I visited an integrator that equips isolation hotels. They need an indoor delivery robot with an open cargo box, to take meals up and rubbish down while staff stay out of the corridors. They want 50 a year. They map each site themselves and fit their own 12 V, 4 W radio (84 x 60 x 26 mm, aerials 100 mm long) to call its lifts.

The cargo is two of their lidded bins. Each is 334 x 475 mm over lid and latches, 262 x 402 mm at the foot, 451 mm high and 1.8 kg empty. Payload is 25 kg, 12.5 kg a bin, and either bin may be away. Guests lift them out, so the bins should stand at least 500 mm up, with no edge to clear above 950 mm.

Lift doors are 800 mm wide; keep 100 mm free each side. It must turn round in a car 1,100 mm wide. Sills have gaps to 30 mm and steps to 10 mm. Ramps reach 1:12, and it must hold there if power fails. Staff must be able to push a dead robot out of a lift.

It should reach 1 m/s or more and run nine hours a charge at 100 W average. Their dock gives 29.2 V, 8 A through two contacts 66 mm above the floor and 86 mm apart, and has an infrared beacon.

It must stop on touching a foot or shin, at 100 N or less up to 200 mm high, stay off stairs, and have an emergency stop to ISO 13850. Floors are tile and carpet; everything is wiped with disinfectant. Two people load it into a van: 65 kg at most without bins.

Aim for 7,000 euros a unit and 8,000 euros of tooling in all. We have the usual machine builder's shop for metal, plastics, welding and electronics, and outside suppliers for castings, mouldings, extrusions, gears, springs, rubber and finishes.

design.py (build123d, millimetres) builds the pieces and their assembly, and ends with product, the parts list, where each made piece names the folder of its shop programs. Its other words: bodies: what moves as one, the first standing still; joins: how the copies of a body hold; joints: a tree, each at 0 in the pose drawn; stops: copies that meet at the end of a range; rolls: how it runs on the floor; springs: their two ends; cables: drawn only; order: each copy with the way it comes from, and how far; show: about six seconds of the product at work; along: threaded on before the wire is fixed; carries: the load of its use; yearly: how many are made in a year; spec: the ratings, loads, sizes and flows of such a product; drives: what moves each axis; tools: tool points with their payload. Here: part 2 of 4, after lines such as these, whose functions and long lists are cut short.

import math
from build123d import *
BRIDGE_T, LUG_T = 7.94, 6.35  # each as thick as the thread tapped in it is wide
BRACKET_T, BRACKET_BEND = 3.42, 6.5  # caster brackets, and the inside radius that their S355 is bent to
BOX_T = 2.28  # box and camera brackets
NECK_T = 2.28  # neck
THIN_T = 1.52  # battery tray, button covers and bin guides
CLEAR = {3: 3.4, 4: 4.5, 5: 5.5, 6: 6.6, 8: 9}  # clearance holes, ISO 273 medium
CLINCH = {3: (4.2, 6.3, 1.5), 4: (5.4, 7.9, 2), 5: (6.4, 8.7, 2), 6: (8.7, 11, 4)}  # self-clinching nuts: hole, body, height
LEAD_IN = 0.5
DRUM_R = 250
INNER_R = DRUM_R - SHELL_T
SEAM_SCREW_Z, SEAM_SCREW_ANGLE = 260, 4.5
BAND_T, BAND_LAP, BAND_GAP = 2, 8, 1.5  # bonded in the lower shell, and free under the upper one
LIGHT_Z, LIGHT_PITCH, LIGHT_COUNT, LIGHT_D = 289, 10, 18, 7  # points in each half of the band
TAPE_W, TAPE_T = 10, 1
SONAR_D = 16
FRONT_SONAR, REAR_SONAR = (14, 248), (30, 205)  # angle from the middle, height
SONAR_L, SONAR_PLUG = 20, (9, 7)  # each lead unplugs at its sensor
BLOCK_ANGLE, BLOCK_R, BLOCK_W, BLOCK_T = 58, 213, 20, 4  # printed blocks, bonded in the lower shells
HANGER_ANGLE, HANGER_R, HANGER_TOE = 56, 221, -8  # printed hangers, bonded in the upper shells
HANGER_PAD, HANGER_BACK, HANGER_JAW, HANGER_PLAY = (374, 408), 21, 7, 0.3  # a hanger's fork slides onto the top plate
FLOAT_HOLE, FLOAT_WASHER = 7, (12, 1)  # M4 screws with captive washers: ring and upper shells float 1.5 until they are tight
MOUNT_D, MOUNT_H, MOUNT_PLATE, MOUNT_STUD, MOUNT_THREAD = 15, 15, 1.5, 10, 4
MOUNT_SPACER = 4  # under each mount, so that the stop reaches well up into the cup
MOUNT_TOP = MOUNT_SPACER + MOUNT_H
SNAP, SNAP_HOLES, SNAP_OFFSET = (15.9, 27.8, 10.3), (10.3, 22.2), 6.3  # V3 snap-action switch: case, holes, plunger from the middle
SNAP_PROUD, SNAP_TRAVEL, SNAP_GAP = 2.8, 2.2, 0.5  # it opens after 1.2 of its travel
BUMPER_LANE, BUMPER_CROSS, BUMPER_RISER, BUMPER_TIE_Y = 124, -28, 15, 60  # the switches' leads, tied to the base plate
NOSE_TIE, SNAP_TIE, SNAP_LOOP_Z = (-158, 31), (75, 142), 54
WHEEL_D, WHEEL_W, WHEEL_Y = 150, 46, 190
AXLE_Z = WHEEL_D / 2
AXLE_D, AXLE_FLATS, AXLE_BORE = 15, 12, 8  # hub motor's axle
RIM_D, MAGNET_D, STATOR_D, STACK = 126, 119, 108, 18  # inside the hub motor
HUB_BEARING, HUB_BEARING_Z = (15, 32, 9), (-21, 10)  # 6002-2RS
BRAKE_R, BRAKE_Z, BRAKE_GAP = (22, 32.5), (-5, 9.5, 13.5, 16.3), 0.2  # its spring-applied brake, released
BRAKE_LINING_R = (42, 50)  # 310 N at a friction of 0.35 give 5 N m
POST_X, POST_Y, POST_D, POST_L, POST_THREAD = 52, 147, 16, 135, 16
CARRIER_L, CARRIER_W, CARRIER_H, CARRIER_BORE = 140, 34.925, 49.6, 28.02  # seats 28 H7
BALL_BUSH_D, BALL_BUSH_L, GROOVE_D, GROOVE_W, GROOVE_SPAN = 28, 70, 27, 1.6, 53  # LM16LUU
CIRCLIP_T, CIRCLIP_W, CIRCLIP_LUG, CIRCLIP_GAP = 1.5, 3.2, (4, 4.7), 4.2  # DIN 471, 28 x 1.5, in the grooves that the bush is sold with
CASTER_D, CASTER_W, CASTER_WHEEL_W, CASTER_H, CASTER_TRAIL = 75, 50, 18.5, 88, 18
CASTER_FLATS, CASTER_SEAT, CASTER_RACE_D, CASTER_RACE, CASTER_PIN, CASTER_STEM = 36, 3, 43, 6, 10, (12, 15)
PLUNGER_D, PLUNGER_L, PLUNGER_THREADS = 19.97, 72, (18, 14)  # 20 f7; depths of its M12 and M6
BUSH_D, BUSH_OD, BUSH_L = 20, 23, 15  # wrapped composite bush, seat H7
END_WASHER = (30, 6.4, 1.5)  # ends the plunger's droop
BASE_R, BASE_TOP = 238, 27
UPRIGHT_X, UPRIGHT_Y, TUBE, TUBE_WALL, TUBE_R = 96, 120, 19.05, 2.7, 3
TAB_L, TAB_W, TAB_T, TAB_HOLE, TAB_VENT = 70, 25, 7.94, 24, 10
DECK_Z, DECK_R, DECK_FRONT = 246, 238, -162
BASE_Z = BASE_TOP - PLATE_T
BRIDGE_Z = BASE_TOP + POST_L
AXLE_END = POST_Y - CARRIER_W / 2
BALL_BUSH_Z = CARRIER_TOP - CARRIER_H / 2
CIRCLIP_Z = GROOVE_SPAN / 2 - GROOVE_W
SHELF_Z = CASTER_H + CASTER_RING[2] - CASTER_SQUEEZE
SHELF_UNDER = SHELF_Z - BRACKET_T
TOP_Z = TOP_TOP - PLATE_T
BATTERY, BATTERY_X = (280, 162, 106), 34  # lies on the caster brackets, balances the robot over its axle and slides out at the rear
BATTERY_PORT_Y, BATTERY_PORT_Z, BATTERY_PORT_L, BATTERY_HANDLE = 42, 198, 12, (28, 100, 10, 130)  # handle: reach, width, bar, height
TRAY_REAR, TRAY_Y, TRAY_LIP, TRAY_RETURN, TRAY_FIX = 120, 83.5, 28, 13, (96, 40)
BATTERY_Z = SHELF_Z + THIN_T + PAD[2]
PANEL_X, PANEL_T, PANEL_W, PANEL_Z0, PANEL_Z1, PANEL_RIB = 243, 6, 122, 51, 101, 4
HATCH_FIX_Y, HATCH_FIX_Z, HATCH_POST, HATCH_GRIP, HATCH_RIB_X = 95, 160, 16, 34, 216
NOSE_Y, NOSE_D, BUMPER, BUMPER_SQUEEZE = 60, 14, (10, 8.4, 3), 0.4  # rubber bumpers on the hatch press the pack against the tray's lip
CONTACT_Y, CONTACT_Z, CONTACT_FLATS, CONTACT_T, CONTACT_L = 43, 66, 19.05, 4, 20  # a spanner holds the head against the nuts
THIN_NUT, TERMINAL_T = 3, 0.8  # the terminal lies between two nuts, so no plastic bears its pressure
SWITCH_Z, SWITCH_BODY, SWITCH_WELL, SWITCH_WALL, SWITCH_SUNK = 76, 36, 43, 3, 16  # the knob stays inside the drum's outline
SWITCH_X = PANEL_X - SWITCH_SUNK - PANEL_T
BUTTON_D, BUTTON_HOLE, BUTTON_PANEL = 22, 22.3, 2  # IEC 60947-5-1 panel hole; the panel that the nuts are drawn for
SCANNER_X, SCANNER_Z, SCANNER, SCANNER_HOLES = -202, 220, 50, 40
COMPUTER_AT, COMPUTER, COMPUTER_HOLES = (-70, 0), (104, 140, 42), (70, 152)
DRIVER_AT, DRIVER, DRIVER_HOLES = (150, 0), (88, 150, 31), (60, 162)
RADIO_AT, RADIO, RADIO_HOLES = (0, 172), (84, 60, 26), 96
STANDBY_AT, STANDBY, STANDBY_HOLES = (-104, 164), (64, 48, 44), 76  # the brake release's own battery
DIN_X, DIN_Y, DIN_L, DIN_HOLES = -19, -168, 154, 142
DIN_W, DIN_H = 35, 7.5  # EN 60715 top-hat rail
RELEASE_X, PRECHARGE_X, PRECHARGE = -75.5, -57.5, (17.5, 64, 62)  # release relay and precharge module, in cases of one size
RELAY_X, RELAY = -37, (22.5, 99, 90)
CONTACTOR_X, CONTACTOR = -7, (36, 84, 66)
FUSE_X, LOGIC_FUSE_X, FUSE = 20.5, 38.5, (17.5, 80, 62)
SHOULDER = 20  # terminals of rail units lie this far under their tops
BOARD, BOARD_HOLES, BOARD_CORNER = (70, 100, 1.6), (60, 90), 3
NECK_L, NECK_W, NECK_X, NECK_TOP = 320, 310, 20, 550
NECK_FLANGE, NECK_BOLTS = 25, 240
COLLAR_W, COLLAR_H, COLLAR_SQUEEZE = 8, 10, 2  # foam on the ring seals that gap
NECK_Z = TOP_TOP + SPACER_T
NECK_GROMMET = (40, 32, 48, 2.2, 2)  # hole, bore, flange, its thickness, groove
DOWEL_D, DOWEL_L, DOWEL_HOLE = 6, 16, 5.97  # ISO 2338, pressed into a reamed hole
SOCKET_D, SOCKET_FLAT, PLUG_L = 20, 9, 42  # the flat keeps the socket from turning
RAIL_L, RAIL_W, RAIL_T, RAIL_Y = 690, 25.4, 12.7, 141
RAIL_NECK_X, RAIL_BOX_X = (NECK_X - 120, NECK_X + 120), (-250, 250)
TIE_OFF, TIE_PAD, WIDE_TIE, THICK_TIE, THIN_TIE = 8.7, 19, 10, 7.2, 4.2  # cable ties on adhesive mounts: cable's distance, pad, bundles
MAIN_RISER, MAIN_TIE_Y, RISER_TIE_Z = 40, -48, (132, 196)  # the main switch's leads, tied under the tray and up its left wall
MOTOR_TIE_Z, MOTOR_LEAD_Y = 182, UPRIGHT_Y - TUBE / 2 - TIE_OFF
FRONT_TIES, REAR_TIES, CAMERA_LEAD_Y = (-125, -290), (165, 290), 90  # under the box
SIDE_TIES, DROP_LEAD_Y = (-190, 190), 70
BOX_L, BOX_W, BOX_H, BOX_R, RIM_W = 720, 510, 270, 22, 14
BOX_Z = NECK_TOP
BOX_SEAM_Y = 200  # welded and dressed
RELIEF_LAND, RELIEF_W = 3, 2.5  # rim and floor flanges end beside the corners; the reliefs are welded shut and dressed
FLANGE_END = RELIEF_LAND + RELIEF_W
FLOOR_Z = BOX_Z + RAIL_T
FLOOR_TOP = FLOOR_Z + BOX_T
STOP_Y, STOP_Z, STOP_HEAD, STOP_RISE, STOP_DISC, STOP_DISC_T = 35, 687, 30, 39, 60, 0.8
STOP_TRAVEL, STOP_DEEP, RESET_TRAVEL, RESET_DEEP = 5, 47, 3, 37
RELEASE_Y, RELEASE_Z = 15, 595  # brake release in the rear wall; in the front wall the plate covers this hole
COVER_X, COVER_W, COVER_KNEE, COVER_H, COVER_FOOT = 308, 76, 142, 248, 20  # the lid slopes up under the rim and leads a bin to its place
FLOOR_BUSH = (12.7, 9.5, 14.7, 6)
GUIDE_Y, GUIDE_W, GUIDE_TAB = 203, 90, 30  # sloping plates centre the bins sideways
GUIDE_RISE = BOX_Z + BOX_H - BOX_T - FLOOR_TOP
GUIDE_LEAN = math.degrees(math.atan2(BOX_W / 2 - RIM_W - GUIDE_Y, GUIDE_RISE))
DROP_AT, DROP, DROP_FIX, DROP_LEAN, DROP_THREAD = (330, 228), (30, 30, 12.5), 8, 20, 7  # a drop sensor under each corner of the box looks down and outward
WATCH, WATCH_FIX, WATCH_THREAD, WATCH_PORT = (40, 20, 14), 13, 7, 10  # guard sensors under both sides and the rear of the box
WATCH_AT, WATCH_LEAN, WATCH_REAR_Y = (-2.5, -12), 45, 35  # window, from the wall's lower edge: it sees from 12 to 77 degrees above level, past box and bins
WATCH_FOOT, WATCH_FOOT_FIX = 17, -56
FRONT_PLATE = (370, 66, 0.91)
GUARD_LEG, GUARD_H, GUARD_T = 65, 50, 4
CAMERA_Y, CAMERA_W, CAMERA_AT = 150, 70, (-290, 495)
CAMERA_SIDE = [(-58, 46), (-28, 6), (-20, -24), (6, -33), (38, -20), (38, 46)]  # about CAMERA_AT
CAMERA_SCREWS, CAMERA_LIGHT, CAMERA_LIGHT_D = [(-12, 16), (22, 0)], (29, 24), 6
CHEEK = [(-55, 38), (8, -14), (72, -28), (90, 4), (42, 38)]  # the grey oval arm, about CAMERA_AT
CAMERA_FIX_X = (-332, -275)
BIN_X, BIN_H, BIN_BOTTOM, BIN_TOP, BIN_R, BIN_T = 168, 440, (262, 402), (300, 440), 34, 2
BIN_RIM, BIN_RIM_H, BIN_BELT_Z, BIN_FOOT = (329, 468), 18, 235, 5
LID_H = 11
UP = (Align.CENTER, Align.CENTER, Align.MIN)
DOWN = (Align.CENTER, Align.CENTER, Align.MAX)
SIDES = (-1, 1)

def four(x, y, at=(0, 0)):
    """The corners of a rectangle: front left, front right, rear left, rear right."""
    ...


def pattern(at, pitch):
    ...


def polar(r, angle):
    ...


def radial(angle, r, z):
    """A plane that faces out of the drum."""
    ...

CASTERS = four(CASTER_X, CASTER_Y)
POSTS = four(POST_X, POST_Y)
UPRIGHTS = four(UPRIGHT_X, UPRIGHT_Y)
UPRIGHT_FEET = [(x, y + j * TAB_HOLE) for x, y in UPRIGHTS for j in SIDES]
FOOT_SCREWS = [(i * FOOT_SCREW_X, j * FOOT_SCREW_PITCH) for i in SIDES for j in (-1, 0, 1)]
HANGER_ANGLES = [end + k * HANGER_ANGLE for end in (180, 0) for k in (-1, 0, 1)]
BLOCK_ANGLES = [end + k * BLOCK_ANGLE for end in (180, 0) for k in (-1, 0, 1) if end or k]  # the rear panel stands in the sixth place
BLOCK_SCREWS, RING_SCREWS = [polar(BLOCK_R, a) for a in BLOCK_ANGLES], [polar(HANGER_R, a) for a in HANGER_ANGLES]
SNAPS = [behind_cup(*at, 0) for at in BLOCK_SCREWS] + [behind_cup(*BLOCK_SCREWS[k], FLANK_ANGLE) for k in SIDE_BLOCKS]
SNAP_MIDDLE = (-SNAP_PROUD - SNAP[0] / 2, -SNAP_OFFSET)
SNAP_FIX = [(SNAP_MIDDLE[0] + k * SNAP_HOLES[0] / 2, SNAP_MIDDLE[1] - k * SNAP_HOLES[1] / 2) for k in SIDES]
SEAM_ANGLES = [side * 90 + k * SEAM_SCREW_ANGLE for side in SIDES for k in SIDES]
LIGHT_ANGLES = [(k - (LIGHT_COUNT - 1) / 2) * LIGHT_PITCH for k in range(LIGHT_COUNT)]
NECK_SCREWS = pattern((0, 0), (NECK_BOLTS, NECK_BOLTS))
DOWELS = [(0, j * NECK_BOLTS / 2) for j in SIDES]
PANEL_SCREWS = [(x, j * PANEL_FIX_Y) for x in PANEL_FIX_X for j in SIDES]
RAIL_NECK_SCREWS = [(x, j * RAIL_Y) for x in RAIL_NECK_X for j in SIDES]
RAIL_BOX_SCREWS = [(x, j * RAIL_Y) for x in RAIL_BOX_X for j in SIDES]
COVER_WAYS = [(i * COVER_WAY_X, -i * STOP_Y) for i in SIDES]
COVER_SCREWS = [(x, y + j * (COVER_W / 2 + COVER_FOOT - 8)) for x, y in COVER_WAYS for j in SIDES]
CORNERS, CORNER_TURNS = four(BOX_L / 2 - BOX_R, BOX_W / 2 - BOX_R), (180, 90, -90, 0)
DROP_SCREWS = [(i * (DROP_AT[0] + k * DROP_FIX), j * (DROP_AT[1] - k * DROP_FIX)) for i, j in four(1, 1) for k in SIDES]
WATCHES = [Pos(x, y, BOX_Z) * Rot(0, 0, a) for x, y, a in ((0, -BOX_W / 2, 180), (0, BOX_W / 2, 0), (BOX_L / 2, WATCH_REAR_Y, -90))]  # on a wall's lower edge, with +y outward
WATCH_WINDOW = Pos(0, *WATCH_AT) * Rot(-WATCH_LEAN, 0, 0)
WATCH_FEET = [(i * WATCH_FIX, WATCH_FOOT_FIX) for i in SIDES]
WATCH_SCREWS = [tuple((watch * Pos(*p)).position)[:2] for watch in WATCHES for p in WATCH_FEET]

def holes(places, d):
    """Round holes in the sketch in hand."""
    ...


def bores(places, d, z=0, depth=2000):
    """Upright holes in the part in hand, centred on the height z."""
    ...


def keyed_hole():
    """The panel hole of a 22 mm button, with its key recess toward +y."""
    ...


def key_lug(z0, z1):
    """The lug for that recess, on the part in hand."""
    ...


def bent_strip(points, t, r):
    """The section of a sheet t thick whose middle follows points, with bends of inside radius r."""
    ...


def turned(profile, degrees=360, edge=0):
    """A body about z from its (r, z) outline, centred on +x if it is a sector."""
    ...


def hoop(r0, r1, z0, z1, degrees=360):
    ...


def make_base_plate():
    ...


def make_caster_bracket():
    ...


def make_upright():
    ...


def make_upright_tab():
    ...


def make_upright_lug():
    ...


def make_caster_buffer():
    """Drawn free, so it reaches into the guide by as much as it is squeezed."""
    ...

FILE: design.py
def make_neck():
    t, high, x, y = NECK_T, NECK_TOP - NECK_Z, NECK_L / 2, NECK_W / 2
    with BuildPart() as neck:
        with BuildSketch(Plane.XZ):  # floor, front and rear wall
            with Locations((NECK_X, 0)):
                add(bent_strip([(t / 2 - x, high), (t / 2 - x, t / 2), (x - t / 2, t / 2), (x - t / 2, high)], t, t))
        extrude(amount=y - 3 * t, both=True)
        with BuildSketch(Plane.YZ.offset(NECK_X)):  # side walls, with flanges under the rails
            half = [(y - t / 2, t / 2), (y - t / 2, high - t / 2), (y - NECK_FLANGE, high - t / 2)]
            add(bent_strip([(-a, b) for a, b in half[::-1]] + half, t, t))
        extrude(amount=x - 2 * t - 0.3, both=True)
        with Locations(*[(NECK_X + i * (x - t / 2), 0, 3 * t) for i in SIDES]):  # the end walls close the corners
            Box(t, NECK_W, high - 3 * t, align=UP)
        bores(NECK_SCREWS, CLEAR[8], depth=4 * t)
        bores(DOWELS, DOWEL_D + 0.3, depth=4 * t)
        bores([(0, 0)], NECK_GROMMET[0])
        bores(RAIL_NECK_SCREWS, CLINCH[6][0], high, 4 * t)
    return neck.part


def make_carrier_rail():
    with BuildPart() as rail:
        Box(RAIL_L, RAIL_W, RAIL_T, align=UP)
        bores([(x, 0) for x in RAIL_NECK_X], CLEAR[6])
        bores([(x, 0) for x in RAIL_BOX_X], 6)
        bores([(x, 0) for x in CAMERA_FIX_X], 5)
    return rail.part


def make_box_wall():
    """A long side, most of one end, and two corners, with the rim bent in; two of them close the box."""
    t, (x, y), (a, b) = BOX_T, ((BOX_L - BOX_T) / 2, (BOX_W - BOX_T) / 2), CORNERS[3]
    runs = (((-x, BOX_SEAM_Y), (1, 0, 0), BOX_SEAM_Y + b, (0, 1)), ((-a, -y), (0, 1, 0), 2 * a, (1, 1)), ((x, -b), (-1, 0, 0), b - BOX_SEAM_Y, (1, 0)))
    with BuildPart() as wall:
        with BuildSketch():
            add(bent_strip([(x, -BOX_SEAM_Y), (x, -y), (-x, -y), (-x, BOX_SEAM_Y)], t, BOX_R - t))
        extrude(amount=BOX_H)
        for start, inward, length, corners in runs:  # each straight run: its start, and which of its ends meet a corner
            section = Plane((*start, BOX_H), x_dir=inward, z_dir=(inward[1], -inward[0], 0))
            with Locations(section.offset(corners[0] * RELIEF_LAND)):
                Box(2 * t, 6 * t, length - sum(corners) * RELIEF_LAND, align=UP, mode=Mode.SUBTRACT)
            with BuildSketch(section.offset(corners[0] * FLANGE_END)):
                add(bent_strip([(0, -4 * t), (0, -t / 2), (RIM_W - t / 2, -t / 2)], t, t))
            extrude(amount=length - sum(corners) * FLANGE_END, dir=section.z_dir)
        with BuildSketch(*[Plane((-x, y, z - BOX_Z), x_dir=(0, 1, 0), z_dir=(1, 0, 0)) for y, z in ((STOP_Y, STOP_Z), (RELEASE_Y, RELEASE_Z))]):
            add(keyed_hole())
        extrude(amount=t, both=True, mode=Mode.SUBTRACT)
    return wall.part


def make_box_floor():
    """Its flanges end level with the walls' lower edges, so both stand on the welding table."""
    t, (x, y), (a, b) = BOX_T, (BOX_L / 2 - BOX_T, BOX_W / 2 - BOX_T), CORNERS[3]
    with BuildPart() as floor:
        with BuildSketch():
            RectangleRounded(2 * x, 2 * y, BOX_R - t)
            with GridLocations(2 * x, 0, 2, 1):
                Rectangle(6 * t, 2 * (b - RELIEF_LAND), mode=Mode.SUBTRACT)
            with GridLocations(0, 2 * y, 1, 2):
                Rectangle(2 * (a - RELIEF_LAND), 6 * t, mode=Mode.SUBTRACT)
        extrude(amount=t)
        for plane, reach, half in ((Plane.XZ, x - t / 2, b), (Plane.YZ, y - t / 2, a)):
            with BuildSketch(plane):
                add(bent_strip([(-reach, -RAIL_T), (-reach, t / 2), (reach, t / 2), (reach, -RAIL_T)], t, t))
            extrude(amount=half - FLANGE_END, both=True)
        with BuildSketch():  # slots for the bin guides' tabs
            with GridLocations(2 * BIN_X, 2 * GUIDE_Y + 0.75 * THIN_T, 2, 2):
                Rectangle(GUIDE_TAB + 0.4, t + 0.1)
        extrude(amount=t, mode=Mode.SUBTRACT)
        bores(RAIL_NECK_SCREWS + RAIL_BOX_SCREWS, CLEAR[6])
        bores(COVER_WAYS, FLOOR_BUSH[0])
        bores(COVER_SCREWS, CLINCH[4][0])
        bores(DROP_SCREWS + WATCH_SCREWS, CLEAR[3])
    return floor.part


def make_rim_corner():
    """Closes the rim between two flanges; about the middle of the box's corner radius."""
    with BuildPart() as corner:
        with BuildSketch():
            middle, leg = BOX_R - (RIM_W + BOX_T) / 2, FLANGE_END - 0.2
            add(bent_strip([(middle, -leg), (middle, middle), (-leg, middle)], RIM_W - BOX_T, BOX_R - RIM_W))
        extrude(amount=BOX_T, dir=(0, 0, 1))
    return corner.part


def make_bin_guide():
    """Its tab stands in the floor, and its upper edge under the rim."""
    lean = math.radians(GUIDE_LEAN)
    with BuildPart() as guide:
        with BuildSketch():
            Rectangle(GUIDE_W, (GUIDE_RISE - THIN_T * math.sin(lean)) / math.cos(lean), align=(Align.CENTER, Align.MIN))
            Rectangle(GUIDE_TAB, BOX_T, align=(Align.CENTER, Align.MAX))
        extrude(amount=THIN_T)
    return guide.part


def make_front_plate():
    with BuildPart() as plate:
        with BuildSketch():
            RectangleRounded(*FRONT_PLATE[:2], 3)
        extrude(amount=FRONT_PLATE[2])
    return plate.part


def make_button_cover():
    """Open toward +x, where the box's wall closes it."""
    t, y, deep = THIN_T, COVER_W / 2, BOX_L / 2 - BOX_T - COVER_X - 1
    with BuildPart() as cover:
        with BuildSketch(Plane.XY.offset(2 * t)):  # back and sides
            add(bent_strip([(deep, t / 2 - y), (t / 2, t / 2 - y), (t / 2, y - t / 2), (deep, y - t / 2)], t, t))
        extrude(amount=COVER_KNEE - 5 * t)
        with BuildSketch(Plane.XZ):  # lid
            add(bent_strip([(t / 2, 2 * t), (t / 2, COVER_KNEE), (deep - t / 2, COVER_H)], t, t))
        extrude(amount=y - 3 * t, both=True)
        with BuildSketch(*[Plane.XZ.offset(j * (y - t / 2)) for j in SIDES]):  # the sides rise beside it
            Polygon((3 * t, COVER_KNEE - 4 * t), (deep, COVER_KNEE - 4 * t), (deep, COVER_H), (3 * t, COVER_KNEE + 3 * t), align=None)
        extrude(amount=t / 2, both=True)
        with BuildSketch(Plane.YZ.offset(8)):  # feet
            for j in SIDES:
                add(bent_strip([(j * (y - t / 2), 4 * t), (j * (y - t / 2), t / 2), (j * (y + COVER_FOOT), t / 2)], t, t))
        extrude(amount=deep - 8, dir=(1, 0, 0))
        bores([(a - COVER_X, b + STOP_Y) for a, b in COVER_SCREWS[2:]], CLEAR[4])
    return cover.part


def make_right_camera_bracket():
    """About CAMERA_AT, in the camera's middle plane."""
    t, top, y = BOX_T, BOX_Z - CAMERA_AT[1], CAMERA_W / 2
    with BuildPart() as bracket:
        with BuildSketch(Plane.YZ):
            add(bent_strip([(RAIL_Y - RAIL_W / 2 - CAMERA_Y, top - t / 2), (y + t / 2, top - t / 2), (y + t / 2, -top)], t, t))
        extrude(amount=BOX_L, both=True)
        with BuildSketch(Plane.XZ) as cheek:
            Polygon(*CHEEK, (CHEEK[-1][0], top), (CHEEK[0][0], top), align=None)
            fillet(cheek.vertices().filter_by(lambda v: v.Y < CHEEK[0][1] - 1), 17)
            holes(CAMERA_SCREWS, CLEAR[4])
            holes([CAMERA_LIGHT], CAMERA_LIGHT_D + 1)
        extrude(amount=CAMERA_W, both=True, mode=Mode.INTERSECT)
        bores([(x - CAMERA_AT[0], RAIL_Y - CAMERA_Y) for x in CAMERA_FIX_X], CLEAR[5])
    return bracket.part


def make_left_camera_bracket():
    with BuildPart() as bracket:
        add(make_right_camera_bracket())
        mirror(about=Plane.XZ, mode=Mode.REPLACE)
    return bracket.part


def make_guard_bracket():
    """About the lower edge of the box's wall, with +y outward; its foot lies under the floor."""
    t, back = THIN_T, WATCH_WINDOW * Pos(0, 0, -WATCH[2] - THIN_T / 2)
    tip, top = (back * Pos(0, WATCH[1] / 2, 0)).position, RAIL_T - t / 2
    knee = tip.Y - (top - tip.Z) / math.tan(math.radians(WATCH_LEAN))
    with BuildPart() as bracket:
        with BuildSketch(Plane.YZ):
            add(bent_strip([(knee - WATCH_FOOT, top), (knee, top), (tip.Y, tip.Z)], t, t))
        extrude(amount=WATCH[0] / 2, both=True)
        bores(WATCH_FEET, CLINCH[3][0])
        with Locations(*[back * Pos(i * WATCH_FIX, 0, 0) for i in SIDES]):
            Cylinder(CLEAR[3] / 2, 2 * t, mode=Mode.SUBTRACT)
    return bracket.part


def make_board():
    with BuildPart() as board:
        with BuildSketch():
            RectangleRounded(*BOARD[:2], BOARD_CORNER)
            holes(pattern((0, 0), BOARD_HOLES), 3.2)
        extrude(amount=BOARD[2])
    return board.part


def make_power_board():
    return make_board()


def make_controller_board():
    return make_board()


# ---------------------------------------------------------------- bought: hub motor, about its middle, axle along z with the free end at -z


def make_hub_axle():
    end, seat = AXLE_END - WHEEL_Y, HUB_BEARING_Z[0] + HUB_BEARING[2]
    with BuildPart() as axle:
        with Locations((0, 0, end)):
            Cylinder(AXLE_D / 2, HUB_BEARING_Z[1] + HUB_BEARING[2] - end, align=UP)
            chamfer(axle.edges().sort_by(Axis.Z)[0], LEAD_IN)
            with Locations((0, AXLE_FLATS), (0, -AXLE_FLATS)):
                Box(AXLE_D, AXLE_FLATS, CARRIER_W, align=UP, mode=Mode.SUBTRACT)
        with Locations((0, 0, seat)):
            Cylinder(10, HUB_BEARING_Z[1] - seat, align=UP)
        Cylinder(AXLE_BORE / 2, -end, align=DOWN, mode=Mode.SUBTRACT)
    return axle.part


def make_hub_stator():
    with BuildPart() as stator:
        with BuildSketch():
            Circle(STATOR_D / 2)
            Circle(STATOR_D / 2 - 2, mode=Mode.SUBTRACT)
            with PolarLocations(STATOR_D / 2, 27, start_angle=180 / 27):
                Rectangle(8, 2, mode=Mode.SUBTRACT)
            with PolarLocations(STATOR_D / 2 - 10, 27):
                Rectangle(18, 4)
            Circle(36)
            Circle(10, mode=Mode.SUBTRACT)
            with PolarLocations(22, 6):
                Circle(7, mode=Mode.SUBTRACT)
        extrude(amount=STACK / 2, both=True)
        with Locations((0, 0, BRAKE_Z[0])):  # room for the brake
            Cylinder(BRAKE_R[1] + 0.5, STACK, align=UP, mode=Mode.SUBTRACT)
    return stator.part


def make_hub_brake_magnet():
    """Holds the coil, and the springs that press the armature on the lining when the coil is off."""
    return hoop(10, BRAKE_R[1], BRAKE_Z[0], BRAKE_Z[1])


def make_hub_brake_armature():
    """Its flange reaches out over the winding."""
    (bore, neck), rim, (_, back, step, face) = BRAKE_R, BRAKE_LINING_R[1], BRAKE_Z
    return turned([(bore, back), (neck, back), (neck, step), (rim, step), (rim, face), (neck - 3, face), (neck - 3, step), (bore, step)])


def make_hub_brake_lining():
    return hoop(*BRAKE_LINING_R, BRAKE_Z[3] + BRAKE_GAP, WHEEL_W / 2 - 4)


def make_hub_winding():
    with BuildPart() as winding:
        add(turned([(37, -13), (51, -13), (51, 13), (37, 13)], edge=3))
        with PolarLocations(STATOR_D / 2 - 10, 27):
            Box(18, 4, STACK, mode=Mode.SUBTRACT)
    return winding.part


def make_hub_magnet_ring():
    with BuildPart() as magnets:
        add(hoop(STATOR_D / 2 + 0.6, MAGNET_D / 2, -STACK / 2, STACK / 2))
        with PolarLocations(STATOR_D / 2 + 1, 30):
            Box(3, 1.2, STACK, mode=Mode.SUBTRACT)
    return magnets.part


def make_hub_shell():
    w, seat, z = WHEEL_W / 2, HUB_BEARING[1] / 2, HUB_BEARING_Z[1]
    with BuildPart() as shell:
        add(turned([(0, w), (RIM_D / 2, w), (RIM_D / 2, 4 - w), (MAGNET_D / 2, 4 - w), (MAGNET_D / 2, w - 4), (seat + 5, w - 4), (seat + 5, z), (seat, z),
                    (seat, z + HUB_BEARING[2]), (seat - 2, z + HUB_BEARING[2]), (seat - 2, w - 3), (0, w - 3)]))
    return shell.part


def make_hub_cover():
    w, seat, z = WHEEL_W / 2, HUB_BEARING[1] / 2, HUB_BEARING_Z[0]
    with BuildPart() as cover:
        add(turned([(seat - 2, -w), (RIM_D / 2, -w), (RIM_D / 2, 4 - w), (seat + 5, 4 - w), (seat + 5, z + HUB_BEARING[2]), (seat, z + HUB_BEARING[2]), (seat, z), (seat - 2, z)]))
    return cover.part


def make_hub_tyre():
    with BuildPart() as tyre:
        add(turned([(RIM_D / 2, -WHEEL_W / 2), (WHEEL_D / 2, -WHEEL_W / 2), (WHEEL_D / 2, WHEEL_W / 2), (RIM_D / 2, WHEEL_W / 2)], edge=7))
        for z in (-7, 7):
            add(hoop(WHEEL_D / 2 - 2, WHEEL_D / 2, z - 1, z + 1), mode=Mode.SUBTRACT)
    return tyre.part


def make_hub_bearing_inner():
    return hoop(HUB_BEARING[0] / 2, 10.2, 0, HUB_BEARING[2])


def make_hub_bearing_outer():
    return hoop(10.3, HUB_BEARING[1] / 2, 0, HUB_BEARING[2])


def make_hub_encoder_ring():
    return hoop(24, 30, 4 - WHEEL_W / 2, -14)

def make_hub_sensor_board():
    return hoop(23, 34, -13, -STACK / 2, 100)


# ---------------------------------------------------------------- bought: caster, seated on z = 0, trailing toward +x

CASTER_AXLE = (CASTER_TRAIL, 0, CASTER_D / 2 - CASTER_H)
CASTER_PIN_L = CASTER_SEAT + CASTER_RACE + CASTER_D * 0.45


def on_caster_axle(y):
    return Locations(Location((CASTER_AXLE[0], y, CASTER_AXLE[2]), (90, 0, 0)))


def make_caster_mount():
    with BuildPart() as mount:
        Cylinder(CASTER_STEM[0] / 2, CASTER_STEM[1], align=UP)
        chamfer(mount.edges().sort_by(Axis.Z)[-1], 1)
        with BuildSketch():
            RegularPolygon(CASTER_FLATS / 2, 6, major_radius=False)
        extrude(amount=-CASTER_SEAT)
        with Locations((0, 0, -CASTER_SEAT)):
            Cylinder(CASTER_RACE_D / 2, CASTER_RACE, align=DOWN)
        Cylinder(CASTER_PIN / 2, CASTER_PIN_L, align=DOWN)
    return mount.part


def make_caster_hood():
    gap = CASTER_W - 2 * CASTER_WHEEL_W
    with BuildPart() as hood:
        with BuildSketch(Plane.XZ):
            with Locations((CASTER_AXLE[0], CASTER_AXLE[2])):
                Circle(CASTER_D / 2 + 3)
                Rectangle(3 * CASTER_D, 3 * CASTER_D, rotation=35, align=(Align.CENTER, Align.MAX), mode=Mode.SUBTRACT)
        extrude(amount=CASTER_W / 2 - 0.5, both=True)
        fillet(hood.edges().filter_by(GeomType.CIRCLE), 1.5)
        with Locations((0, 0, -CASTER_SEAT - CASTER_RACE - 0.2)):  # the boss that turns on the pin
            Cylinder(gap / 2 + 1.5, CASTER_D / 2, align=DOWN)
        with on_caster_axle(0):
            Cylinder(CASTER_D * 0.3, gap)
        for side in SIDES:  # room for the wheels
            with on_caster_axle(side * (CASTER_W + gap) / 4):
                Cylinder(CASTER_D / 2 + 1, CASTER_WHEEL_W, mode=Mode.SUBTRACT)
        with on_caster_axle(0):
            Cylinder(3, CASTER_W - 8)  # steel axle
        Cylinder(CASTER_PIN / 2 + 0.1, 2 * (CASTER_PIN_L + 0.2), mode=Mode.SUBTRACT)
    return hood.part


def caster_wheel(side):
    with BuildPart() as wheel:
        with on_caster_axle(side * (CASTER_W - CASTER_WHEEL_W + 0.3) / 2):
            Cylinder(CASTER_D / 2, CASTER_WHEEL_W - 0.3)
            fillet(wheel.edges().filter_by(GeomType.CIRCLE), 2.5)
        with on_caster_axle(side * CASTER_W / 2):
            Cylinder(CASTER_D * 0.36, 3, mode=Mode.SUBTRACT)
        with on_caster_axle(side * (CASTER_W / 2 - 1.5)):
            Cylinder(CASTER_D * 0.12, 3)
        with on_caster_axle(0):
            Cylinder(3.1, CASTER_W - 7.8, mode=Mode.SUBTRACT)
    return wheel.part


def make_caster_left_wheel():
    return caster_wheel(-1)


def make_caster_right_wheel():
    return caster_wheel(1)


# ---------------------------------------------------------------- bought: guides and rubber springs


def tapped_shaft(d, length, foot, head):
    """Stands on z = 0; foot and head are the size and depth of the thread in each end."""
    with BuildPart() as shaft:
        Cylinder(d / 2, length, align=UP)
        chamfer(shaft.edges().filter_by(GeomType.CIRCLE), LEAD_IN)
        for z, (size, deep) in ((0, foot), (length, head)):
            bores([(0, 0)], size, z, 2 * deep)
    return shaft.part


def make_ball_bush():
    with BuildPart() as bush:
        Cylinder(BALL_BUSH_D / 2, BALL_BUSH_L, align=UP)
        chamfer(bush.edges().filter_by(GeomType.CIRCLE), 0.02 * BALL_BUSH_D)
        for k in SIDES:
            add(hoop(GROOVE_D / 2, BALL_BUSH_D, BALL_BUSH_L / 2 + k * CIRCLIP_Z, (BALL_BUSH_L + k * GROOVE_SPAN) / 2), mode=Mode.SUBTRACT)
        for z in (0, BALL_BUSH_L):  # the seals lie a little inside the sleeve
            bores([(0, 0)], 0.6 * BALL_BUSH_D + 0.4 * POST_D, z, 0.06 * BALL_BUSH_D)
        bores([(0, 0)], POST_D + 0.04)
    return bush.part


def make_circlip():
    """Sprung into its groove, with its gap toward -x."""
    r, (wide, high) = GROOVE_D / 2, CIRCLIP_LUG
    with BuildPart() as clip:
        with BuildSketch():
            with Locations((0.2 * CIRCLIP_W, 0)):
                Circle(r + 0.8 * CIRCLIP_W)
            Rectangle(r + high, CIRCLIP_GAP + 2 * wide, align=(Align.MAX, Align.CENTER))
            Circle(r + high, mode=Mode.INTERSECT)
            Circle(r, mode=Mode.SUBTRACT)
            Rectangle(2 * r, CIRCLIP_GAP, align=(Align.MAX, Align.CENTER), mode=Mode.SUBTRACT)
            holes([(-r - 2, j * (CIRCLIP_GAP + wide) / 2) for j in SIDES], 2)
        extrude(amount=CIRCLIP_T)
    return clip.part


def make_caster_bush():
    with BuildPart() as bush:
        add(hoop(BUSH_D / 2, BUSH_OD / 2, 0, BUSH_L))
        chamfer(bush.edges().filter_by(GeomType.CIRCLE), 0.3)
    return bush.part


def rubber_buffer(d, high, size, stud):
    """Hangs from z = 0 by its stud."""
    with BuildPart() as buffer:
        Cylinder(d / 2, high, align=DOWN)
        fillet(buffer.edges().sort_by(Axis.Z)[0], 1)
        Cylinder(size / 2, stud, align=UP)
    return buffer.part


def make_bumper_mount_foot():
    with BuildPart() as foot:
        Cylinder(MOUNT_D / 2, MOUNT_PLATE, align=UP)
        Cylinder(3, MOUNT_THREAD + 1, align=UP)
        bores([(0, 0)], 4, depth=2 * MOUNT_THREAD)
    return foot.part


def make_bumper_mount_rubber():
    with BuildPart() as rubber:
        with Locations((0, 0, MOUNT_H / 2)):
            Cylinder(MOUNT_D / 2, MOUNT_H - 2 * MOUNT_PLATE)
        Cylinder(3, MOUNT_THREAD + 1, align=UP, mode=Mode.SUBTRACT)
    return rubber.part


def make_bumper_mount_head():
    with BuildPart() as head:
        with Locations((0, 0, MOUNT_H)):
            Cylinder(MOUNT_D / 2, MOUNT_PLATE, align=DOWN)
            Cylinder(2, MOUNT_STUD, align=UP)
        chamfer(head.edges().sort_by(Axis.Z)[-1], 0.4)
    return head.part


# ---------------------------------------------------------------- bought: switches, seated on z = 0, handle toward +z


def make_stop_body():
    with BuildPart() as body:
        Cylinder(14.75, 11, align=UP)
        fillet(body.edges().group_by(Axis.Z)[-1], 1.2)
        Cylinder(BUTTON_D / 2, 13, align=DOWN)
        key_lug(-BUTTON_PANEL - STOP_DISC_T, 0)
        bores([(0, 0)], 18.34, 11, 2 * STOP_TRAVEL + 2)  # the head's stem slides here
    return body.part


def make_stop_head():
    with BuildPart() as head:
        with Locations((0, 0, STOP_RISE)):
            Cylinder(STOP_HEAD / 2, 19, align=DOWN)
        fillet(head.edges().group_by(Axis.Z)[-1], 9.5)
        fillet(head.edges().group_by(Axis.Z)[0], 1.5)
        with Locations((0, 0, 10.2)):
            Cylinder(9.02, 26, align=UP)
    return head.part


def make_stop_nut():
    with BuildPart() as nut:
        with BuildSketch(Plane.XY.offset(-BUTTON_PANEL)):
            Circle(14.5)
            with PolarLocations(14.5, 12):
                Circle(1.45, mode=Mode.SUBTRACT)
            holes([(0, 0)], BUTTON_D)
        extrude(amount=-6)
    return nut.part


def make_stop_contacts():
    with BuildPart() as contacts:
        with Locations((0, 0, -13)):
            Box(29.5, 29.5, 6, align=DOWN)  # coupling on the body's end
        fillet(contacts.edges().filter_by(Axis.Z), 2)
        with Locations(*[(5 * i, 0, -STOP_DEEP) for i in SIDES]):
            Box(9.7, 38, STOP_DEEP - 19, align=UP)
        with Locations(*[(x, y, 8 - STOP_DEEP) for x, y in four(5, 19)]):
            Box(4.5, 12, 4.5, mode=Mode.SUBTRACT)  # the wires go in at the blocks' ends
        bores(four(5, 14), 6.5, -STOP_DEEP, 2)
    return contacts.part


def make_stop_disc():
    with BuildPart() as disc:
        with BuildSketch():
            Circle(STOP_DISC / 2)
            add(keyed_hole(), mode=Mode.SUBTRACT)
        extrude(amount=STOP_DISC_T)
    return disc.part


def make_reset_body():
    with BuildPart() as body:
        Cylinder(14.5, 2.2, align=UP)
        chamfer(body.edges().sort_by(Axis.Z)[-1], 0.8)
        Cylinder(BUTTON_D / 2, 16, align=DOWN)
        key_lug(-BUTTON_PANEL, 0)
        Cylinder(BUTTON_D / 2 - 1, RESET_DEEP - 7, align=DOWN)
        with Locations(*[(x, y, -RESET_DEEP) for x, y in ((-5.5, 0), (0, 0), (5.5, 0), (0, -5.5), (0, 5.5))]):
            Box(0.5, 2.8, 7, align=UP)
        with Locations((0, 0, -0.4 - RESET_TRAVEL)):
            Cylinder(8.6, 9, align=UP, mode=Mode.SUBTRACT)
    return body.part


def make_reset_button():
    with BuildPart() as button:
        with Locations((0, 0, -0.3)):
            Cylinder(8.5, 2.8, align=UP)
        fillet(button.edges().sort_by(Axis.Z)[-1], 0.25)
    return button.part


def hex_nut(d, flats, high, z=0):
    with BuildPart() as nut:
        with BuildSketch(Plane.XY.offset(z)):
            RegularPolygon(flats / 2, 6, major_radius=False)
            holes([(0, 0)], d)
        extrude(amount=high)
    return nut.part


def make_switch_body():
    """Seated behind the panel; its two studs point to -z."""
    with BuildPart() as body:
        Box(SWITCH_BODY, SWITCH_BODY, 28, align=DOWN)
        fillet(body.edges().filter_by(Axis.Z), 4)
        Cylinder(BUTTON_D / 2, PANEL_T + 5, align=UP)
        key_lug(0, PANEL_T - 1)
        bores([(0, 0)], 12.2, PANEL_T + 5, 16)
        bores([(0, 0)], 15.2, PANEL_T - 1.9, 2.2)  # the shaft's collar turns in here
        with Locations((-9, 0, -28), (9, 0, -28)):
            Cylinder(4, 10, align=DOWN)
    return body.part


def make_switch_knob():
    with BuildPart() as knob:
        with Locations((0, 0, PANEL_T - 2.9)):
            Cylinder(6, 10, align=UP)
            Cylinder(7.5, 2, align=UP)
        with BuildSketch(Plane.XY.offset(PANEL_T + 5.2)):
            SlotOverall(21, 7, rotation=90)
        extrude(amount=12)
    return knob.part


def make_bumper_switch_body():
    """About the tip of its plunger, which points to +x; the leads leave toward -y."""
    with BuildPart() as body:
        with BuildSketch():
            with Locations(SNAP_MIDDLE):
                RectangleRounded(*SNAP[:2], 1)
            holes(SNAP_FIX, 3.1)
        extrude(amount=SNAP[2] / 2, both=True)
        with Locations(Plane.YZ):
            Cylinder(1.7, 6 + SNAP_TRAVEL + 0.5, align=DOWN, mode=Mode.SUBTRACT)
    return body.part


def make_bumper_switch_plunger():
    with BuildPart() as plunger:
        with Locations(Plane.YZ):
            Cylinder(1.6, 6, align=DOWN)
        fillet(plunger.edges().sort_by(Axis.X)[-1], 1)
    return plunger.part


# ---------------------------------------------------------------- bought: supply, electronics and sensors


def make_battery():
    with BuildPart() as battery:
        Box(*BATTERY, align=UP)
        fillet(battery.edges().filter_by(Axis.Z), 6)
        fillet(battery.edges().group_by(Axis.Z)[-1], 3)
        for y, wide in ((-BATTERY_PORT_Y, 30), (0, 12), (BATTERY_PORT_Y, 24)):  # keyed plugs: power, data, charge
            with Locations((BATTERY[0] / 2, y, BATTERY_PORT_Z - BATTERY_Z)):
                Box(2 * BATTERY_PORT_L, wide, 16)
        reach, wide, bar, high = BATTERY_HANDLE
        with BuildSketch(Plane.XY.offset(high - BATTERY_Z)):
            add(bent_strip([(BATTERY[0] / 2 + x, j * (wide - bar / 2) / 2) for x, j in ((0, -1), (reach - bar / 4, -1), (reach - bar / 4, 1), (0, 1))], bar / 2, bar / 2))
        extrude(amount=bar / 2, both=True)
    return battery.part


def make_hatch_bumper():
    with BuildPart() as bumper:
        Cone(BUMPER[1] / 2, BUMPER[0] / 2, BUMPER[2], align=DOWN)
    return bumper.part


def make_ring_terminal():
    with BuildPart() as terminal:
        with BuildSketch():
            Circle(6)
            Rectangle(6, 12, align=(Align.CENTER, Align.MIN))
            holes([(0, 0)], 6.4)
        extrude(amount=TERMINAL_T)
        with Locations(Location((0, 15, 2.8), (90, 0, 0))):
            Cylinder(2.8, 8)
    return terminal.part


def flanged_unit(size, flange, places, fins=0):
    """A case on a 2 mm foot plate, with cooling fins on top."""
    with BuildPart() as unit:
        Box(*size, align=UP)
        fillet(unit.edges().filter_by(Axis.Z), 4)
        if fins:
            with Locations((0, 0, size[2])):
                with GridLocations(0, 8, 1, fins):
                    Box(size[0], 4.5, 7, align=DOWN, mode=Mode.SUBTRACT)
        with BuildSketch():
            RectangleRounded(*flange, 4)
            holes(places, CLEAR[4])
        extrude(amount=2)
    return unit.part


PORT_Z, PORT_L, PORT_PITCH = 18, 8, 24  # plugs in the computer and the radio
TERMINAL_X, TERMINAL_H = 32, 12  # pluggable terminals on the driver
DRIVER_PLUGS = {"left motor": -52, "plus": -18, "minus": -6, "bus": 18, "stop": 34, "right motor": 52}


def make_computer():
    with BuildPart() as computer:
        add(flanged_unit(COMPUTER, (COMPUTER[0], COMPUTER_HOLES[1] + 12), pattern((0, 0), COMPUTER_HOLES), 15))
        with Locations((0, 0, PORT_Z)):
            with GridLocations(COMPUTER[0], PORT_PITCH, 2, 3):
                Box(2 * PORT_L, 14, 10)
    return computer.part


def make_motor_driver():
    with BuildPart() as driver:
        add(flanged_unit(DRIVER, (DRIVER[0], DRIVER_HOLES[1] + 12), pattern((0, 0), DRIVER_HOLES), 17))
        with Locations((TERMINAL_X, 0, 0)):
            Box(18, DRIVER[1] - 8, DRIVER[2], align=UP)
        with Locations(*[(TERMINAL_X, y, DRIVER[2]) for y in DRIVER_PLUGS.values()]):
            Box(14, 11, TERMINAL_H, align=UP)
    return driver.part


def make_radio():
    with BuildPart() as radio:
        add(flanged_unit(RADIO, (RADIO_HOLES + 12, 24), [(i * RADIO_HOLES / 2, 0) for i in SIDES]))
        with Locations(*[(30 * i, 18, RADIO[2]) for i in SIDES]):  # aerials
            Cylinder(4.5, 100, align=UP)
        fillet(radio.edges().group_by(Axis.Z)[-1], 3)
        with Locations(*[(i * PORT_PITCH, -RADIO[1] / 2, PORT_Z) for i in SIDES]):
            Box(14, 2 * PORT_L, 10)
    return radio.part


def make_standby_battery():
    with BuildPart() as battery:
        add(flanged_unit(STANDBY, (STANDBY_HOLES + 12, 24), [(i * STANDBY_HOLES / 2, 0) for i in SIDES]))
        with Locations(*[(i * PORT_PITCH / 2, 0, STANDBY[2]) for i in SIDES]):  # keyed plugs: charge and load
            Box(14, 10, PORT_L, align=UP)
    return battery.part


def make_din_rail():
    with BuildPart() as rail:
        with BuildSketch(Plane.YZ):
            half = [(13, 0.5), (13, DIN_H - 0.5), (DIN_W / 2, DIN_H - 0.5)]
            add(bent_strip([(-y, z) for y, z in half[::-1]] + half, 1, 0.8))
        extrude(amount=DIN_L / 2, both=True)
        bores([(i * DIN_HOLES / 2, 0) for i in SIDES], CLEAR[4])
    return rail.part


def rail_unit(size):
    """A case for the 35 rail, whose top is z = 0, with a plain shoulder for the terminals on each side."""
    w, long, high = size
    with BuildPart() as unit:
        with BuildSketch(Plane.YZ):
            half = [(DIN_W / 2, 0), (DIN_W / 2, -1), (DIN_W / 2 - 2, -1), (DIN_W / 2 - 2, -3), (long / 2, -3), (long / 2, high - SHOULDER), (22.5, high - SHOULDER), (22.5, high)]
            Polygon(*half, *[(-y, z) for y, z in half[::-1]], align=None)
        extrude(amount=w / 2, both=True)
    return unit.part


def make_precharge_module():
    return rail_unit(PRECHARGE)


def make_release_relay():
    return rail_unit(PRECHARGE)


def make_safety_relay():
    return rail_unit(RELAY)


def make_contactor():
    return rail_unit(CONTACTOR)


def make_fuse_holder():
    return rail_unit(FUSE)


def make_scanner():
    with BuildPart() as scanner:
        Box(SCANNER, SCANNER, 35, align=UP)
        fillet(scanner.edges().filter_by(Axis.Z), 5)
        add(turned([(0, 35), (23, 35), (20, 64), (22, 64), (22, 70), (0, 70)]))
        bores([(0, j * SCANNER_HOLES / 2) for j in SIDES], 4, depth=14)
    return scanner.part


def make_sonar():
    grip, plug, tail = SONAR_D / 2 + 0.3, SONAR_PLUG[0] / 2, -SONAR_L - SONAR_PLUG[1]  # the rubber sleeve is squeezed in its hole
    return turned([(0, tail), (plug, tail), (plug, -SONAR_L), (SONAR_D / 2 - 1, -SONAR_L), (grip, 3 - SONAR_L), (grip, 0), (SONAR_D / 2 + 1.5, 0), (SONAR_D / 2 + 0.5, 1.5), (0, 1.5)])


def make_dock_receiver():
    with BuildPart() as receiver:
        add(make_sonar())
        bores([(-4, 0), (4, 0)], 5, 1.5, 4)  # two eyes, with a wall between them
    return receiver.part


def make_drop_sensor():
    """Hangs from z = 0 and looks toward +x +y; the bus plugs into its other two sides."""
    window = Plane((*polar(5, 45), -DROP[2]), x_dir=(1, -1, 0), z_dir=(*polar(math.tan(math.radians(DROP_LEAN)), 45), -1))
    with BuildPart() as sensor:
        Box(*DROP, align=DOWN)
        fillet(sensor.edges().filter_by(Axis.Z), 3)
        split(bisect_by=window, keep=Keep.BOTTOM)
        with Locations(window * Pos(0, -6, 0)):
            Cylinder(4, 1, mode=Mode.SUBTRACT)
        bores([(k * DROP_FIX, -k * DROP_FIX) for k in SIDES], 3, depth=2 * DROP_THREAD)
    return sensor.part


def make_guard_sensor():
    """Its window lies on z = 0; the bus plugs into its -y side."""
    with BuildPart() as sensor:
        Box(*WATCH, align=DOWN)
        fillet(sensor.edges().filter_by(Axis.Z), 3)
        bores([(i * 7, 0) for i in SIDES], 10, depth=1)  # lamp and lens
        bores([(i * WATCH_FIX, 0) for i in SIDES], 3, -WATCH[2], 2 * WATCH_THREAD)
    return sensor.part


def make_light_tape():
    r = INNER_R - BAND_T
    with BuildPart() as tape:
        add(hoop(r - TAPE_T, r, LIGHT_Z - TAPE_W / 2, LIGHT_Z + TAPE_W / 2, LIGHT_COUNT * LIGHT_PITCH - 4))
        with Locations(*[radial(a, r - TAPE_T / 2, LIGHT_Z) for a in LIGHT_ANGLES]):
            Cylinder(LIGHT_D / 2, BAND_T + 2.5, align=UP)
    return tape.part


def make_depth_camera():
    a, b = Vector(CAMERA_SIDE[1]), Vector(CAMERA_SIDE[2])
    window = Plane(((a.X + b.X) / 2, 0, (a.Y + b.Y) / 2), x_dir=(0, 1, 0), z_dir=(b.Y - a.Y, 0, a.X - b.X))
    with BuildPart() as camera:
        with BuildSketch(Plane.XZ) as side:
            Polygon(*CAMERA_SIDE, align=None)
            fillet(side.vertices(), 4)
        extrude(amount=CAMERA_W / 2, both=True)
        with Locations(window):
            with GridLocations(20, 0, 3, 1):  # two lenses and the projector
                Cylinder(6, 3, mode=Mode.SUBTRACT)
        with Locations(*[Location((x, j * CAMERA_W / 2, z), (90, 0, 0)) for x, z in CAMERA_SCREWS for j in SIDES]):
            Cylinder(2, 16, mode=Mode.SUBTRACT)
    return camera.part


def make_camera_light():
    with BuildPart() as light:
        Cylinder(CAMERA_LIGHT_D / 2, BOX_T + 2, align=UP)
        fillet(light.edges().sort_by(Axis.Z)[-1], 1.5)
    return light.part


def make_neck_socket():
    """Flange under the plate, on z = 0."""
    with BuildPart() as socket:
        add(turned([(0, -14), (8, -14), (8, -2), (13, -2), (13, 0), (SOCKET_D / 2, 0), (SOCKET_D / 2, 18), (0, 18)]))
        with Locations((SOCKET_FLAT, 0, 0)):
            Box(SOCKET_D, SOCKET_D, SOCKET_D, align=(Align.MIN, Align.CENTER, Align.MIN), mode=Mode.SUBTRACT)
    return socket.part


def make_neck_plug():
    return turned([(SOCKET_D / 2, -7), (12.5, -7), (12.5, 6), (11, 8), (11, PLUG_L - 18), (0, PLUG_L - 18), (0, 0), (SOCKET_D / 2, 0)])


# ---------------------------------------------------------------- bought: bins, rubber parts and fasteners


def bin_body(inset, z0, z1):
    with BuildPart() as body:
        for z in (z0, z1):
            with BuildSketch(Plane.XY.offset(z)):
                RectangleRounded(*[a + (b - a) * z / BIN_H - 2 * inset for a, b in zip(BIN_BOTTOM, BIN_TOP)], BIN_R - inset)
        loft()
    return body.part


def make_bin():
    with BuildPart() as tub:
        add(bin_body(0, 0, BIN_H))
        add(bin_body(-3, BIN_BELT_Z, BIN_BELT_Z + 8))  # nesting belt
        with BuildSketch(Plane.XY.offset(BIN_H)):
            RectangleRounded(*BIN_RIM, BIN_R)
        extrude(amount=-BIN_RIM_H)
        with Locations((0, 0, BIN_BELT_Z)):  # ribs beside the corners
            with GridLocations(0, BIN_BOTTOM[1] - BIN_R, 1, 2):
                Box(BIN_RIM[0] - 2, 3, BIN_H - BIN_BELT_Z - 2, align=UP)
            with GridLocations(BIN_BOTTOM[0] - BIN_R, 0, 2, 1):
                Box(3, BIN_RIM[1] - 2, BIN_H - BIN_BELT_Z - 2, align=UP)
        add(bin_body(BIN_T, BIN_FOOT + BIN_T, BIN_H + 1), mode=Mode.SUBTRACT)
        add(bin_body(2 * BIN_T, -1, BIN_FOOT), mode=Mode.SUBTRACT)
    return tub.part


def make_bin_lid():
    """z = 0 lies on the bin's rim."""
    with BuildPart() as lid:
        with BuildSketch(Plane.XY.offset(-8)):
            RectangleRounded(BIN_RIM[0] + 5, BIN_RIM[1] + 5, BIN_R + 2.5)
        extrude(amount=8 + LID_H)
        fillet(lid.edges().group_by(Axis.Z)[-1], 6)
        with BuildSketch(Plane.XY.offset(LID_H)):  # the next bin stands in here
            RectangleRounded(BIN_BOTTOM[0] + 6, BIN_BOTTOM[1] + 6, BIN_R)
        extrude(amount=BIN_T - LID_H, mode=Mode.SUBTRACT)
        with BuildSketch():
            RectangleRounded(BIN_RIM[0] + 1, BIN_RIM[1] + 1, BIN_R + 0.5)
        extrude(amount=-8, mode=Mode.SUBTRACT)
        with Locations(*[(0, j * (BIN_RIM[1] / 2 + 2), -BIN_RIM_H) for j in SIDES]):  # latches
            Box(90, 3, BIN_RIM_H + 4, align=UP)
    return lid.part


def make_corner_guard():
    """About the middle of the box's corner radius."""
    reach, r = GUARD_LEG - BOX_R, BOX_R + GUARD_T / 2
    with BuildPart() as guard:
        with BuildSketch():
            add(bent_strip([(r, -reach), (r, r), (-reach, r)], GUARD_T, BOX_R))
        extrude(amount=GUARD_H)
        fillet(guard.edges().group_by(Axis.Z)[-1].filter_by(lambda e: max(e.center().X, e.center().Y, math.hypot(e.center().X, e.center().Y) * (e.geom_type == GeomType.CIRCLE)) > r + 1), GUARD_T - 1)
    return guard.part


def grommet(hole, bore, flange, flange_t, panel):
    """Its groove runs from z = 0 down through the panel."""
    with BuildPart() as ring:
        with Locations((0, 0, flange_t / 2), (0, 0, -panel - flange_t / 2)):
            Cylinder(flange / 2, flange_t)
        fillet(ring.edges(), 0.4 * flange_t)
        Cylinder(hole / 2, panel, align=DOWN)
        bores([(0, 0)], bore)
        fillet(ring.edges().filter_by(GeomType.CIRCLE).filter_by(lambda e: abs(e.radius - bore / 2) < 0.01), 0.2 * flange_t)
    return ring.part


def snap_bush(hole, bore, head, length, panel):
    """Its head lies on z = 0, and four fingers catch under the panel."""
    r, barb = hole / 2 - 0.05, -panel - 0.1
    with BuildPart() as bush:
        add(turned([(bore / 2 + 0.6, 1.6), (head / 2, 1.6), (head / 2, 0), (r, 0), (r, barb), (r + 0.45, barb), (r - 0.5, -length), (bore / 2, -length), (bore / 2, 1)]))
        with Locations((0, 0, -0.5)):
            with PolarLocations(r, 4):
                Box(5, hole / 3, length, align=DOWN, mode=Mode.SUBTRACT)
    return bush.part


def cable_tie(bundle):
    """Stuck on z = 0, round a bundle that runs along x."""
    with BuildPart() as tie:
        Box(TIE_PAD, TIE_PAD, 1.5, align=UP)
        Box(9, 6, TIE_OFF - bundle / 2, align=UP)
        with BuildSketch(Plane.YZ):
            with Locations((0, TIE_OFF)):
                Circle(bundle / 2 + 1.2)
                Circle(bundle / 2, mode=Mode.SUBTRACT)
        extrude(amount=1.8, both=True)
    return tie.part


def make_neck_collar():
    """Stuck on the ring. Drawn free, so it reaches into the neck by as much as it is squeezed."""
    out = COLLAR_W - COLLAR_SQUEEZE
    with BuildPart() as collar:
        with BuildSketch():
            RectangleRounded(NECK_L + 2 * out, NECK_W + 2 * out, out)
            Rectangle(NECK_L - 2 * COLLAR_SQUEEZE, NECK_W - 2 * COLLAR_SQUEEZE, mode=Mode.SUBTRACT)
        extrude(amount=COLLAR_H)
    return collar.part


BUTTON_HEADS = {3: (5.7, 1.65, 2), 4: (7.6, 2.2, 2.5), 5: (9.5, 2.75, 3), 6: (10.5, 3.3, 4), 8: (14, 4.4, 5)}  # ISO 7380: across, high, key
CAP_HEADS = {5: (8.5, 5, 4), 6: (10, 6, 5), 8: (13, 8, 6)}  # ISO 4762


def screw(d, length, heads=BUTTON_HEADS):
    across, high, key = heads[d]
    with BuildPart() as bolt:
        Cylinder(across / 2, high, align=UP)
        fillet(bolt.edges().sort_by(Axis.Z)[-1], high * (0.8 if heads is BUTTON_HEADS else 0.1))
        Cylinder(d / 2, length, align=DOWN)
        chamfer(bolt.edges().sort_by(Axis.Z)[0], d / 10)
        with BuildSketch(Plane.XY.offset(high)):
            RegularPolygon(key / 2, 6, major_radius=False)
        extrude(amount=-0.6 * high, mode=Mode.SUBTRACT)
    return bolt.part


def lock_nut(d):
    flats, hexagon, high = {5: (8, 4.7, 6.2), 6: (10, 5.2, 7)}[d]  # ISO 7040
    with BuildPart() as nut:
        add(hex_nut(d, flats, hexagon))
        add(turned([(d / 2, hexagon), (flats * 0.47, hexagon), (flats * 0.4, high), (d / 2, high)]))
    return nut.part


def with_washer(bolt):
    """An M4 screw on its captive washer, whose underside is z = 0."""
    with BuildPart() as both:
        with Locations((0, 0, FLOAT_WASHER[1])):
            add(bolt)
        Cylinder(FLOAT_WASHER[0] / 2, FLOAT_WASHER[1], align=UP)
    return both.part


def make_shell_screw():
    """ISO 4017, M4 x 12: a spanner reaches it from below, inside the skirts."""
    with BuildPart() as bolt:
        with BuildSketch():
            RegularPolygon(3.5, 6, major_radius=False)
        extrude(amount=2.8)
        Cylinder(2, 12, align=DOWN)
        chamfer(bolt.edges().sort_by(Axis.Z)[0], 0.4)
    return bolt.part


def clinch_nut(d):
    hole, body, high = CLINCH[d]
    return turned([(d / 2, -0.9), (hole / 2, -0.9), (hole / 2, 0), (body / 2, 0), (body / 2, high), (d / 2, high)])


def make_dowel():
    with BuildPart() as dowel:
        Cylinder(DOWEL_D / 2, DOWEL_L, align=UP)
        chamfer(dowel.edges().filter_by(GeomType.CIRCLE), LEAD_IN)
    return dowel.part


def upright_at(places, z):
    return [Pos(x, y, z) for x, y in places]


def hung_at(places, z):
    return [Pos(x, y, z) * Rot(180, 0, 0) for x, y in places]


def facing(point, way):
    """A place whose z points along the level direction way, with its y upright."""
    return Plane(point, x_dir=(-way[1], way[0], 0), z_dir=way).location


if __name__ == "__main__":
    hubs = [facing((0, j * WHEEL_Y, AXLE_Z), (0, j, 0)) for j in SIDES]
    hub_bearings = [hub * Pos(0, 0, z) for hub in hubs for z in HUB_BEARING_Z]
    casters = upright_at(CASTERS, CASTER_H)
    halves = [Rot(0, 0, 180), Rot(0, 0, 0)]
    circlips = [Pos(x, y, BALL_BUSH_Z + z) * Rot(0, 0, 180 * (x < 0)) for x, y in POSTS for z in (-CIRCLIP_Z - CIRCLIP_T, CIRCLIP_Z)]
    plunger_tops = upright_at(CASTERS, CASTER_H + PLUNGER_L)
    tabs = [p for x, y in UPRIGHTS for p in (Pos(x, y, SHELF_Z) * Rot(0, 0, 90), Pos(x, y, TOP_Z - TAB_T))]
    lugs = [Pos(x, y, z - LUG_T) * Rot(0, 0, math.copysign(90, y * way)) * Pos(TUBE / 2, 0, 0) for x, y in UPRIGHTS for z, way in ((BRIDGE_Z, 1), (DECK_Z, -1))]
    blocks, hangers = ([Rot(0, 0, a) * Pos(r, 0, z) for a in angles] for angles, r, z in ((BLOCK_ANGLES, BLOCK_R, BASE_TOP), (HANGER_ANGLES, HANGER_R, TOP_Z)))
    mounts = [block * Pos(0, 0, MOUNT_SPACER) for block in blocks]
    snaps = [snap.location for snap in SNAPS]
    inserts = (hung_at(BLOCK_SCREWS, BASE_TOP + MOUNT_TOP) + hung_at(RING_SCREWS, TOP_Z - HANGER_PLAY - HANGER_JAW)
               + [radial(a, INNER_R - 0.1, SEAM_SCREW_Z).location for a in SEAM_ANGLES] + hung_at(PANEL_SCREWS, BASE_TOP))
    sonars = [radial(end + j * a, r, z).location for end, r, (a, z) in ((180, INNER_R, FRONT_SONAR), (0, DRUM_R, REAR_SONAR)) for j in SIDES]
    contacts = [facing((PANEL_X, j * CONTACT_Y, CONTACT_Z), (1, 0, 0)) for j in SIDES]
    studs = [facing((PANEL_X - PANEL_T, j * CONTACT_Y, CONTACT_Z), (-1, 0, 0)) for j in SIDES]

    switch = facing((SWITCH_X, 0, SWITCH_Z), (1, 0, 0))
    on_hatch = lambda x, y, way: [facing((x, j * y, HATCH_FIX_Z), (way, 0, 0)) for j in SIDES]
    stop = facing((-BOX_L / 2 - STOP_DISC_T, STOP_Y, STOP_Z), (-1, 0, 0))
    reset = facing((BOX_L / 2, -STOP_Y, STOP_Z), (1, 0, 0))
    release = facing((BOX_L / 2, -RELEASE_Y, RELEASE_Z), (1, 0, 0))
    windows = [watch * WATCH_WINDOW for watch in WATCHES]
    cameras = [Pos(CAMERA_AT[0], j * CAMERA_Y, CAMERA_AT[1]) for j in SIDES]
    on_cheek = lambda j, p, out: facing((CAMERA_AT[0] + p[0], j * (CAMERA_Y + CAMERA_W / 2 + out), CAMERA_AT[1] + p[1]), (0, j, 0))
    at_corners = lambda places, z: [Pos(x, y, z) * Rot(0, 0, a) for (x, y), a in zip(places, CORNER_TURNS)]
    guides = [half * Pos(i * BIN_X, GUIDE_Y + THIN_T, FLOOR_TOP) * Rot(90 - GUIDE_LEAN, 0, 0) for half in halves for i in SIDES]
    bins = [(i * BIN_X, 0) for i in SIDES]
    under_floor = lambda xs, y: hung_at([(x, y) for x in xs], FLOOR_Z)
    drop_ties = [tie for j in SIDES for tie in under_floor(REAR_TIES, j * DROP_LEAD_Y) + under_floor(SIDE_TIES, j * DROP_AT[1])]
    motor_ties = [facing((UPRIGHT_X, j * (UPRIGHT_Y - TUBE / 2), MOTOR_TIE_Z), (0, -j, 0)) for j in SIDES]
    across = lambda places: [place * Rot(0, 0, 90) for place in places]
    riser_ties = lambda x: across([facing((x, -TRAY_Y, z), (0, -1, 0)) for z in RISER_TIE_Z])
    base_ties = (across(upright_at(four(*SNAP_TIE) + [(BUMPER_CROSS, j * BUMPER_TIE_Y) for j in SIDES], BASE_TOP))
                 + upright_at([(0, j * BUMPER_LANE) for j in SIDES] + [NOSE_TIE], BASE_TOP))
    many = lambda places, piece: [place * piece for place in places]

    assembly = Compound(children=[
        Pos(0, 0, BASE_Z) * make_base_plate(),  # Base plate-1
        *many([Pos(0, 0, BASE_TOP) * half for half in halves], make_caster_bracket()),  # Caster bracket
        *many(hung_at(FOOT_SCREWS, BASE_Z), screw(6, 16)),  # Foot screw
        *many(upright_at(FOOT_SCREWS, BASE_TOP + BRACKET_T), lock_nut(6)),  # Foot nut
        *many(upright_at(UPRIGHTS, SHELF_Z + TAB_T), make_upright()),  # Upright
        *many(tabs, make_upright_tab()),  # Upright tab
        *many(lugs, make_upright_lug()),  # Upright lug
        *many(hung_at(UPRIGHT_FEET, SHELF_UNDER), screw(8, 12)),  # Upright screw
        *many(casters, make_caster_mount()),  # Caster mount
        *many(casters, make_caster_hood()),  # Caster hood
        *many(casters, make_caster_left_wheel()),  # Caster left wheel
        *many(casters, make_caster_right_wheel()),  # Caster right wheel
        *many(casters, make_caster_buffer()),  # Caster buffer
        *many(casters, tapped_shaft(PLUNGER_D, PLUNGER_L, *zip((CASTER_STEM[0], 6), PLUNGER_THREADS))),  # Caster plunger
        *many(plunger_tops, hoop(END_WASHER[1] / 2, END_WASHER[0] / 2, 0, END_WASHER[2])),  # Plunger washer
        *many([top * Pos(0, 0, END_WASHER[2]) for top in plunger_tops], screw(6, 12)),  # Plunger screw
